Our laboratories spin, store and freeze light-sensitive samples, and need a single-use amber 15 ml conical centrifuge tube with a screw cap.
It will be supplied in bags, sterilised by radiation, and thrown away after use.

1. Supply: 3,000,000 a year.
2. Capacity: at least 15 ml with the cap closed.
3. Scale: a mark every half millilitre from 2 to 14 ml, true within 3%.
4. Sediment: it must gather on a floor no wider than 4 mm inside.
5. Racks and rotors: round holes of 17.2 to 17.5 mm, at a pitch of 24 mm. Conical adapters take cones 21 to 25 mm long, at 24 to 28 degrees included. Capped length must be 118 to 121 mm.
6. Capping machine: its chuck turns heads 21.3 to 23.5 mm across.
7. Filling: pipettes up to 10 mm across enter the mouth without touching.
8. Spinning: 10,000 x g with 14 ml of water, the tip at 120 mm radius, in adapters that follow the tube's outside.
9. Sealing: no leak at 0.8 bar inside.
10. Handling: open to shut in two turns or less, no more than 0.4 N m to open, and no damage when overtightened to 0.7 N m.
11. Temperature: -80 to 70 °C closed. The tube, with its cap off, must also stand one 20-minute autoclave cycle at 121 °C.
12. Light: keep out wavelengths below 450 nm, with the level still readable.
13. Cleanliness: no glue, ink or lubricant may touch the sample. The outside is wiped with 70% ethanol or dilute bleach.
14. Mass: no more than 7.5 g, empty and capped.
15. Maker: a clean-room injection moulder. Moulds have at most 32 cavities, and there is no hand work on single tubes.

# The design

**What the spin and the seal demand**

- Spin load: the tube weighs about 6.4 g and 14 ml of water 14 g, so the seat carries at most 0.0204 kg x 98,100 m/s² = 2.0 kN, as if all of it lay at the tip.
- Spin pressure: with the tube lying radially, the water reaches from about 15 mm radius to 97 mm at the top of the cone. That gives ½ x 1000 x 817,500 x (0.097² - 0.015²) = 3.8 MPa.
- Leak pressure: 0.8 bar over a 15 mm mouth lifts the cap with 0.08 x 177 = 14 N. This is small, so sealing is a matter of contact and not of strength.

**Design decisions**

1. **Two mouldings and no gasket.** The sample may touch no glue or lubricant, and nobody handles single tubes. A separate gasket would add a third piece to place and a third material to qualify. A flat rim pressed on the cap's roof needs no gasket, but it leaks once the cap's pull relaxes. The cap therefore carries a hollow plug ring that springs against the bore. The rim is the stop and a second seal.

2. **Fill the rack hole, then taper as little as possible.** The barrel is 16.9 mm under the thread, for the 17.2 mm hole. A core about 117 mm long has to leave the bore, so the bore needs draft.
   - At 0.5 degrees a side, the bore runs from 15.0 mm at the mouth to 13.3 mm at the cone, and 16.3 ml fits under the cap.
   - At 1 degree the capacity drops to about 14.4 ml, which misses the target.
   - The outside has the same draft, so the wall stays even.

3. **A 1.0 mm wall.** A 1.5 mm wall, thickened inward, would leave about 14 ml and bring the capped mass above 8 g. A much thinner wall makes filling harder: the melt already runs about 119 mm through a 1.0 mm gap, and more injection pressure can bend the core. At 0.8 bar the hoop stress is only 0.08 x 7.4 / 1.02 = 0.6 MPa.

4. **Let the adapter carry the spin.** Unbacked, the barrel just above the cone would see 3.8 x 6.7 / 1.02 = 25 MPa, too near the yield of polypropylene (PP), at about 30 MPa. A wall thick enough to stand alone costs the capacity. The cone is therefore 23 mm long at 26.6 degrees included, to sit in the adapter, with a 5 mm blend into the barrel. There is no standing skirt, as it would foul the adapter.

5. **A small floor for the pellet.** The inside floor is 1.4 mm above the tip. Its 1 mm corner radius meets the cone at 3.5 mm across.

6. **Amber PP for the tube.** PP stands 121 °C, ethanol and dilute bleach. Pigment in the resin shields through the whole wall, and no coating can be wiped off.

7. **High-density polyethylene (HDPE) for the cap.** It is softer than PP, so the plug yields more than the neck does, and it stays tough in the freezer. It can't be autoclaved, but the brief asks that only of the tube.

8. **A two-start thread.** The thread is 18.8 mm across, with a pitch of 2.5 mm and 6.25 mm engaged.
   - One start would need 2.5 turns, over the limit. Two starts give a 5 mm lead and 1.25 turns.
   - The helix is 5.1 degrees at mid-depth of the 0.85 mm deep thread. Friction of 0.15 holds up to 8.5 degrees, so the cap stays put. Three starts would reach 7.6 degrees and leave little margin.
   - A plain 1.6 mm lip above the thread squares the cap before the thread bites.

9. **The plug's squeeze.** The ring is 14.8 mm across at root and nose, which leaves 0.1 mm a side in the mouth.
   - Its bead is 15.26 mm, against a bore of 14.96 mm at that depth: 0.3 mm of interference.
   - The bead's centre sits 2.7 mm below the roof, where the threaded part of the neck backs the bore.
   - It enters the bore below the chamfer 2.4 mm before the rim lands, about half a turn.

10. **A cap the chuck and fingers can turn.** It is 22.2 mm across and 10 mm high, which leaves 1.8 mm between neighbours at 24 mm pitch. Thirty-six flutes, 0.25 mm deep, give grip. They run out through the top so that the cavity can draw off, and stop at a plain 1.2 mm band.

11. **Raised scale lines.** Printing flat lines needs the print registered to the tube's height. Lines engraved in the mould are always in place, and a roller can ink their crests. They stand 0.08 mm proud, so they don't notch the wall. Each lies at the height where the tapered bore holds its volume: 7.2 mm per millilitre just above the cone, 5.8 mm at 14 ml. Long lines mark whole millilitres and short ones the halves. The cone holds 1.3 ml, so the scale starts on the barrel, at 1.5 ml.

**Making**

- **Quantity:** a 16-cavity mould on a 20 s cycle makes 3,000,000 pieces in about 1,040 hours, so one mould for each piece is enough.
- **Tube:** injection moulded, gated on the axis at the tip so that melt flows evenly round the long core. The gate's pip ends 0.1 mm inside the tip, clear of the seat. Two splits form the neck thread, while the cavity below is one piece. The core draws first. The barrel then shrinks 1.6% by the time it is cold, or 0.12 mm a side, against lines of 0.08 mm. A trial cavity must show that enough of this comes before ejection, or the lines must be lower.
- **Scale:** surface treatment, roller inking of the lines, curing.
- **Cap:** injection moulded, gated in a dimple in the top. The centre pin draws first, so that the plug can flex off its bead. A threaded sleeve then unscrews, while 18 notches inside the skirt's edge keep the cap from turning.
- **Bought in:** resins, amber and red colourants, ink, and bags printed with the warning on heating. There are no bought components.

**Assembly**

1. Mould both pieces in the clean room and let them finish shrinking.
2. Treat, ink and cure the scale.
3. Hold the tube, set the cap squarely on the lip and screw it down with the torque chuck.
4. Bag, seal and irradiate.
5. Test samples for leaks and spin strength, as radiation can embrittle PP.

**Check against the brief**

1. Supply: met, at about 1,040 press hours for each piece.
2. Capacity: met, 16.3 ml.
3. Scale: 26 marks, 1.5 to 14 ml, placed at their true levels. Moulded accuracy is to be tested; 0.1 mm on the bore shifts a reading by about 1.5%, and by 2% at the 2 ml mark.
4. Floor: met, 3.5 mm.
5. Racks and rotors: met. The largest diameter over the lines is 16.97 mm, the cone is within both limits, and the length is 120 mm.
6. Chuck: met, 22.2 mm.
7. Pipettes: met, 15 mm mouth.
8. Spin: to be tested, in fitted adapters only. A plain hole doesn't back the barrel, and even 4,000 x g puts about 10 MPa in it.
9. Seal: wall strength met; leak to be tested.
10. Handling: 1.25 turns, met. Opening torque is estimated at 0.3 N m, to be tested. Overtightening is also to be tested: at a friction of 0.15, 0.7 N m can pull about 205 N, which bends the roof between rim and skirt to 205 x 1.275 / (π x 18.8) x 6 / 1.2² = 18 MPa, against a yield of about 25.
11. Temperature: missed, and to be tested once the plug is resized. Moulding scatter of 0.2 mm and 0.07 mm of extra cap shrinkage at -80 °C leave 0.03 mm of squeeze. A plug that has taken a set in the warm has less and relies on the rim, which leaks once the cap's pull relaxes. The bead must therefore be larger and the plug ring thinner before release, sized from the set measured after 70 °C and tried on tubes warmed, then frozen. On the present ring, whose drag is about 0.2 of the 0.3 N m for opening, 0.2 mm more squeeze would add 0.2 x 0.2 / 0.3 = 0.13 N m and pass the limit of 0.4. Frozen PP is brittle if dropped, so the grade must be chosen by drop tests at -80 °C. A tube holding 15 ml can't be frozen closed: the ice takes 15 / 0.917 = 16.4 ml, over the 16.3 ml inside. Either the tube must hold more or the buyer must agree to freeze no more than 14 ml, which is still to be asked. The open tube's autoclave cycle isn't shown: PP melts only near 160 °C, but the mouth must be measured for warping after 121 °C.
12. Light: to be tested on moulded walls, for both the 450 nm limit and a readable level, which together set the pigment dose.
13. Cleanliness: met for the sample, which meets only PP and HDPE, as the ink is outside. The ink's hold under ethanol and bleach wipes is to be tested.
14. Mass: met, 6.4 g.
15. Maker: met, with 16 cavities and machine capping.

One trade-off remains: the lines carry no numerals, so the user counts them. One hazard stays open: the cap has no vent, so it must be loosened before a full tube or a solvent is heated, though the brief wants it closed up to 70 °C. Unless the buyer, yet to be asked, accepts that, the cap needs a vent that opens above 0.8 bar. If loosening is forgotten, the plug leaves the bore about half a turn into opening and the pressure escapes down the thread, while about 0.77 turns still hold the cap. Hot liquid can come with it, so the print on the bag warns users to loosen the cap before heating and to let a forgotten tube cool before opening it; opening hot, full tubes is to be tested. The model still has the present bead and plug ring, not the larger bead and thinner ring that the cap needs.

design.py (build123d, millimetres) builds the pieces and their assembly, and ends with product, the parts list, where each made piece names the folder of its shop programs. Its other words: bodies: what moves as one, the first standing still; joints: a tree, each at 0 in the pose drawn; holds_by: the pair that keeps a setting, or hand, or load; stops: copies that meet at the end of a range; order: each copy with the way it comes from, and how far; show: about six seconds of the product at work; stands: false if it is held, hung or bolted down; comes_out: pulls right out; tube: a soft hose that may be pinched shut; yearly: how many are made in a year; spec: the ratings, loads, sizes and flows of such a product; lead: screwed in along its way.

FILE: design.py
from math import pi, radians, tan

from build123d import *


LENGTH = 120
ROOT_R = 0.3  # inside corners of both mouldings

# Tube. Barrel and cone go into the standard "tube 15" hole of racks and rotors, 17.2 to 17.5.
BARREL_D = 16.9  # under the thread
DRAFT = 0.5  # degrees a side, of barrel and bore alike, so that the wall is even
CONE_H = 23
KNEE_R = 5  # blend from cone to barrel
TIP_D = 4.5
TIP_R = 1.8
RECESS_R = 1.25  # of the sphere that sinks the gate into the tip
RECESS_DEPTH = 0.25
GATE_D = 0.8
GATE_SUNK = 0.1  # the gate's pip ends this far inside the tip
FLOOR = 1.4
FLOOR_R = 1.0
MOUTH_D = 15
MOUTH_CHAMFER = (0.3, 0.5)  # width and depth
LIP_H = 1.6  # plain neck that squares the cap before the thread bites

# The maker's own closure thread is right-handed, round, 0.85 deep and has 0.3 of play on the
# diameter; both halves are drawn plain at one diameter, which thickens the neck
THREAD_D = 18.8
PITCH = 2.5
STARTS = 2
TURNS = 1.25  # from free to shut
RUN_OUT = 0.4  # taper at each end of the neck's thread

# Graduation. The lines are engraved in the mould, so they take nothing from the wall, and then tipped with ink.
MARKS_ML = [half / 2 for half in range(3, 29)]  # each at its true level, 2 at most off even steps
MARK_R = 0.25  # of a line's round section
MARK_H = 0.08
MARK_START = 170  # degrees from +x, just round the back
LONG_ARC = 107
SHORT_ARC = 84

# Cap
CAP_D = 22.2
CAP_TOP_D = 21.8
CAP_H = 10
CAP_EDGE_R = 0.7
BAND_H = 1.2
FLUTES = 36
FLUTE_R = 1.2
FLUTE_DEPTH = 0.25
DIMPLE_R = 6  # of its sphere
DIMPLE_DEPTH = 0.25
PIP_D = 1.0
ROOF = 1.2  # its underside is the stop and the second seal
SKIRT_ROOT_R = 0.5  # carries the thread's pull into the roof
SKIRT_MOUTH_D = 19.8  # lead-in
NOTCHES = 18  # inside the skirt's edge: they hold the cap still while its core unscrews
NOTCH_D = 21.2  # over their ends
NOTCH_W = 1.2
NOTCH_DEPTH = 0.4
NOTCH_DRAFT = 5
PLUG_H = 3.5
PLUG_D = 14.8  # at root and nose: clear of the bore, so that the ring enters and can flex
BEAD_SQUEEZE = 0.3  # the sealing bead's interference on the diameter
BEAD_DROP = 2.7  # from the roof to the bead's crest, which bears where the thread stiffens the neck
BEAD_W = 0.4
PLUG_BORE = (13.6, 13.4)  # at the nose and at the roof

LEAD = STARTS * PITCH
RIM_Z = LENGTH - ROOF
LIP_Z = RIM_Z - LIP_H
THREAD_TOP = LIP_Z - RUN_OUT
THREAD_Z = THREAD_TOP - TURNS * LEAD
NECK_Z = THREAD_Z - RUN_OUT
TAPER = tan(radians(DRAFT))
CONE_D = BARREL_D - 2 * TAPER * (NECK_Z - CONE_H)
BORE_TOP = RIM_Z - MOUTH_CHAMFER[1]
KNEE_BORE = MOUTH_D - 2 * TAPER * (BORE_TOP - CONE_H)
WALL = (CONE_D - KNEE_BORE) / 2
FLOOR_D = TIP_D + (CONE_D - TIP_D) * FLOOR / CONE_H - 2 * WALL
CAP_Z = LENGTH - CAP_H
SKIRT_H = CAP_H - ROOF
CAP_THREAD_Z = THREAD_Z - CAP_Z
BEAD_D = MOUTH_D - 2 * TAPER * (BEAD_DROP - MOUTH_CHAMFER[1]) + BEAD_SQUEEZE


def level(ml):
    """Height at which the tube holds this volume: the full cone and a length of the tapered bore."""
    floor, knee = FLOOR_D / 2, KNEE_BORE / 2
    cone = pi / 3 * (CONE_H - FLOOR) * (floor**2 + floor * knee + knee**2)
    radius = (knee**3 + 3 * TAPER * (1000 * ml - cone) / pi) ** (1 / 3)
    return CONE_H + (radius - knee) / TAPER


def barrel_radius(z):
    return CONE_D / 2 + TAPER * (z - CONE_H)


def corner(section, radius, z):
    """The vertex of a half section at this place."""
    return section.vertices().sort_by_distance((radius, z))[0]


def make_tube():
    with BuildPart() as tube:
        # cone, barrel, threaded neck and bore
        with BuildSketch(Plane.XZ) as section:
            Polygon(
                (0, 0), (TIP_D / 2, 0), (CONE_D / 2, CONE_H), (BARREL_D / 2, NECK_Z),
                (THREAD_D / 2, THREAD_Z), (THREAD_D / 2, THREAD_TOP),
                (BARREL_D / 2, LIP_Z), (BARREL_D / 2, RIM_Z),
                (MOUTH_D / 2 + MOUTH_CHAMFER[0], RIM_Z), (MOUTH_D / 2, BORE_TOP),
                (KNEE_BORE / 2, CONE_H), (FLOOR_D / 2, FLOOR), (0, FLOOR),
                align=None,
            )
            fillet(corner(section, TIP_D / 2, 0), TIP_R)
            fillet(corner(section, FLOOR_D / 2, FLOOR), FLOOR_R)
            fillet([corner(section, d / 2, CONE_H) for d in (CONE_D, KNEE_BORE)], KNEE_R)
            fillet([corner(section, BARREL_D / 2, z) for z in (NECK_Z, LIP_Z)], ROOT_R)
        revolve(axis=Axis.Z)
        # recess with the gate's pip in it
        with Locations((0, 0, RECESS_DEPTH - RECESS_R)):
            Sphere(RECESS_R, mode=Mode.SUBTRACT)
        with BuildSketch(Plane.XY.offset(GATE_SUNK)):
            Circle(GATE_D / 2)
        extrude(amount=FLOOR / 2)
        # long marks at whole millilitres, short ones at the halves
        for ml in MARKS_ML:
            z = level(ml)
            with BuildSketch(Plane.XZ.rotated((0, 0, MARK_START))):
                with Locations((barrel_radius(z) + MARK_H - MARK_R, z)):
                    Circle(MARK_R)
            revolve(axis=Axis.Z, revolution_arc=SHORT_ARC if ml % 1 else LONG_ARC)
    return tube.part


def make_cap():
    nose_bore, root_bore = PLUG_BORE
    nose_z, bead_z = SKIRT_H - PLUG_H, SKIRT_H - BEAD_DROP
    lean = (CAP_D - CAP_TOP_D) / 2 / CAP_H
    with BuildPart() as flute:
        with BuildSketch(Plane.XY.offset(BAND_H)):
            with Locations((CAP_D / 2 - lean * BAND_H - FLUTE_DEPTH + FLUTE_R, 0)):
                Circle(FLUTE_R)
        extrude(amount=CAP_H, dir=(-lean, 0, 1))
    with BuildPart() as cap:
        # skirt, roof and the hollow plug, whose bead seals in the tube's bore
        with BuildSketch(Plane.XZ) as section:
            Polygon(
                (SKIRT_MOUTH_D / 2, 0), (CAP_D / 2, 0), (CAP_TOP_D / 2, CAP_H), (0, CAP_H), (0, SKIRT_H),
                (root_bore / 2, SKIRT_H), (nose_bore / 2, nose_z), (PLUG_D / 2, nose_z),
                (BEAD_D / 2, bead_z - BEAD_W / 2), (BEAD_D / 2, bead_z + BEAD_W / 2), (PLUG_D / 2, SKIRT_H),
                (THREAD_D / 2, SKIRT_H), (THREAD_D / 2, CAP_THREAD_Z),
                align=None,
            )
            fillet(corner(section, CAP_TOP_D / 2, CAP_H), CAP_EDGE_R)
            fillet(corner(section, THREAD_D / 2, SKIRT_H), SKIRT_ROOT_R)
            fillet([corner(section, d / 2, SKIRT_H) for d in (root_bore, PLUG_D)], ROOT_R)
        revolve(axis=Axis.Z)
        # dimple with the gate's pip in it
        with Locations((0, 0, CAP_H - DIMPLE_DEPTH + DIMPLE_R)):
            Sphere(DIMPLE_R, mode=Mode.SUBTRACT)
        with BuildSketch(Plane.XY.offset(CAP_H)):
            Circle(PIP_D / 2)
        extrude(amount=-ROOF / 2)
        # grip flutes, from the plain band out through the top edge
        with PolarLocations(0, FLUTES):
            add(flute.part, mode=Mode.SUBTRACT)
        # notches in the lead-in, for the teeth of the mould's stripper ring
        with BuildSketch():
            with PolarLocations(THREAD_D / 2, NOTCHES):
                Rectangle(NOTCH_D - THREAD_D, NOTCH_W)
        extrude(amount=NOTCH_DEPTH, taper=NOTCH_DRAFT, mode=Mode.SUBTRACT)
    return cap.part


if __name__ == "__main__":
    tube, cap = make_tube(), make_cap()
    assembly = Compound(children=[
        Location((0, 0, 0)) * tube,  # Tube-1
        Location((0, 0, CAP_Z)) * cap,  # Cap-1
    ])

THREAD = {"d": THREAD_D, "pitch": PITCH, "starts": STARTS}
NECK_THREAD = {**THREAD, "male": True, "from": [0, 0, THREAD_TOP], "to": [0, 0, THREAD_Z]}
CAP_THREAD = {**THREAD, "male": False, "from": [0, 0, CAP_THREAD_Z], "to": [0, 0, SKIRT_H - SKIRT_ROOT_R]}
OPEN = 360 * TURNS
CAP_GRIP = [CAP_D / 2, 0, CAP_Z + CAP_H / 2]
TUBE_GRIP = [BARREL_D / 2, 0, level(14)]
LIFT = 100  # out of a rack or rotor
WEIGHT = 0.06  # newtons, empty
CLOSURE = ["Cap-1", "Tube-1"]

product = {
    "name": "Amber 15 ml conical centrifuge tube",
    "yearly": 3000000,
    "pieces": {
        "Tube": {"folder": "tube", "material": "PP medical", "finish": "#561f12 plastic", "threads": [NECK_THREAD]},
        "Cap": {"folder": "cap", "material": "HDPE", "finish": "#b0161e plastic", "threads": [CAP_THREAD]},
    },
    "bodies": {"tube": ["Tube-1"], "cap": ["Cap-1"]},
    "joints": [
        # "pitch" is the lead of the two starts; at the range's end the cap is free and lifts away
        {"name": "cap", "type": "screw", "on": "tube", "moves": "cap", "at": [0, 0, RIM_Z], "axis": [0, 0, 1],
         "pitch": LEAD, "starts": STARTS, "range": [0, OPEN], "comes_out": True, "holds_by": CLOSURE},
    ],
    "stops": [{"joint": "cap", "at": 0, "between": CLOSURE}],
    "order": [{"put": ["Tube-1"]}, {"put": ["Cap-1"], "from": [0, 0, 1], "travel": CAP_H, "lead": LEAD, "at": [0, 0, RIM_Z]}],
    "show": [{"move": {"cap": OPEN}, "seconds": 3}, {"move": {"cap": 0}, "seconds": 3}],
    "stands": False,  # no skirt: a hand, rack or rotor holds it
    "spec": {
        "size": [CAP_D, CAP_D, LENGTH],
        "grams": 6.4,
        "mates": [["Tube-1", "tube 15"]],
        "wetted": ["Tube-1", "Cap-1"],
        "meets": ["water", "ethanol", "bleach"],
        # with the cap on, loosened to heat a solvent; the tube without its HDPE cap also bears the autoclave at 121
        "range_c": [-80, 80],
        "bar": 0.93,
        "rcf": 12000,  # in the rotor's conical adapter, which carries the cone and backs the barrel
        "loads": [{"in": "Tube-1", "bar": 0.93}, {"joint": "cap", "newton_metres": 0.8}],
        # the way out of the mouth, past the plug and down the thread
        "flows": [{"of": "water", "bar": 0.93, "in": [0, 0, NECK_Z], "out": [THREAD_D / 2, 0, CAP_Z],
                   "open": {"cap": OPEN}, "shut": {"cap": 0}}],
        # lifting the freed cap away, pipetting and pouring meet only weight and have no entry
        "acts": [
            {"act": "lift", "mate": "bench", "from": 0, "to": LIFT, "grip": "Tube-1", "at": TUBE_GRIP,
             "by": ["weight"], "curve": [[0, WEIGHT], [LIFT, WEIGHT]], "source": "worked"},
            {"act": "tube from hole", "mate": "tube 15 hole", "from": 0, "to": LIFT, "grip": "Tube-1", "at": TUBE_GRIP,
             "by": ["weight"], "curve": [[0, WEIGHT], [LIFT, WEIGHT]], "source": "worked"},
            # the rim breaks free, the plug drags out of the bore, the thread runs free
            {"act": "screw cap open", "joint": "cap", "from": 0, "to": OPEN, "grip": "Cap-1", "at": CAP_GRIP, "hold": "Tube-1",
             "by": [CLOSURE], "curve": [[0, 300], [10, 195], [145, 170], [200, 5], [OPEN, 3]], "source": "worked"},
            {"act": "screw cap close", "joint": "cap", "from": OPEN, "to": 0, "grip": "Cap-1", "at": CAP_GRIP, "hold": "Tube-1",
             "by": [CLOSURE], "curve": [[OPEN, 3], [200, 5], [170, 200], [10, 195], [0, 550]], "source": "worked"},
            {"act": "tube into hole", "mate": "tube 15 hole", "from": LIFT, "to": 0, "grip": "Tube-1", "at": TUBE_GRIP,
             "by": ["weight"], "curve": [[LIFT, -WEIGHT], [0, -WEIGHT]], "source": "worked"},
        ],
    },
}
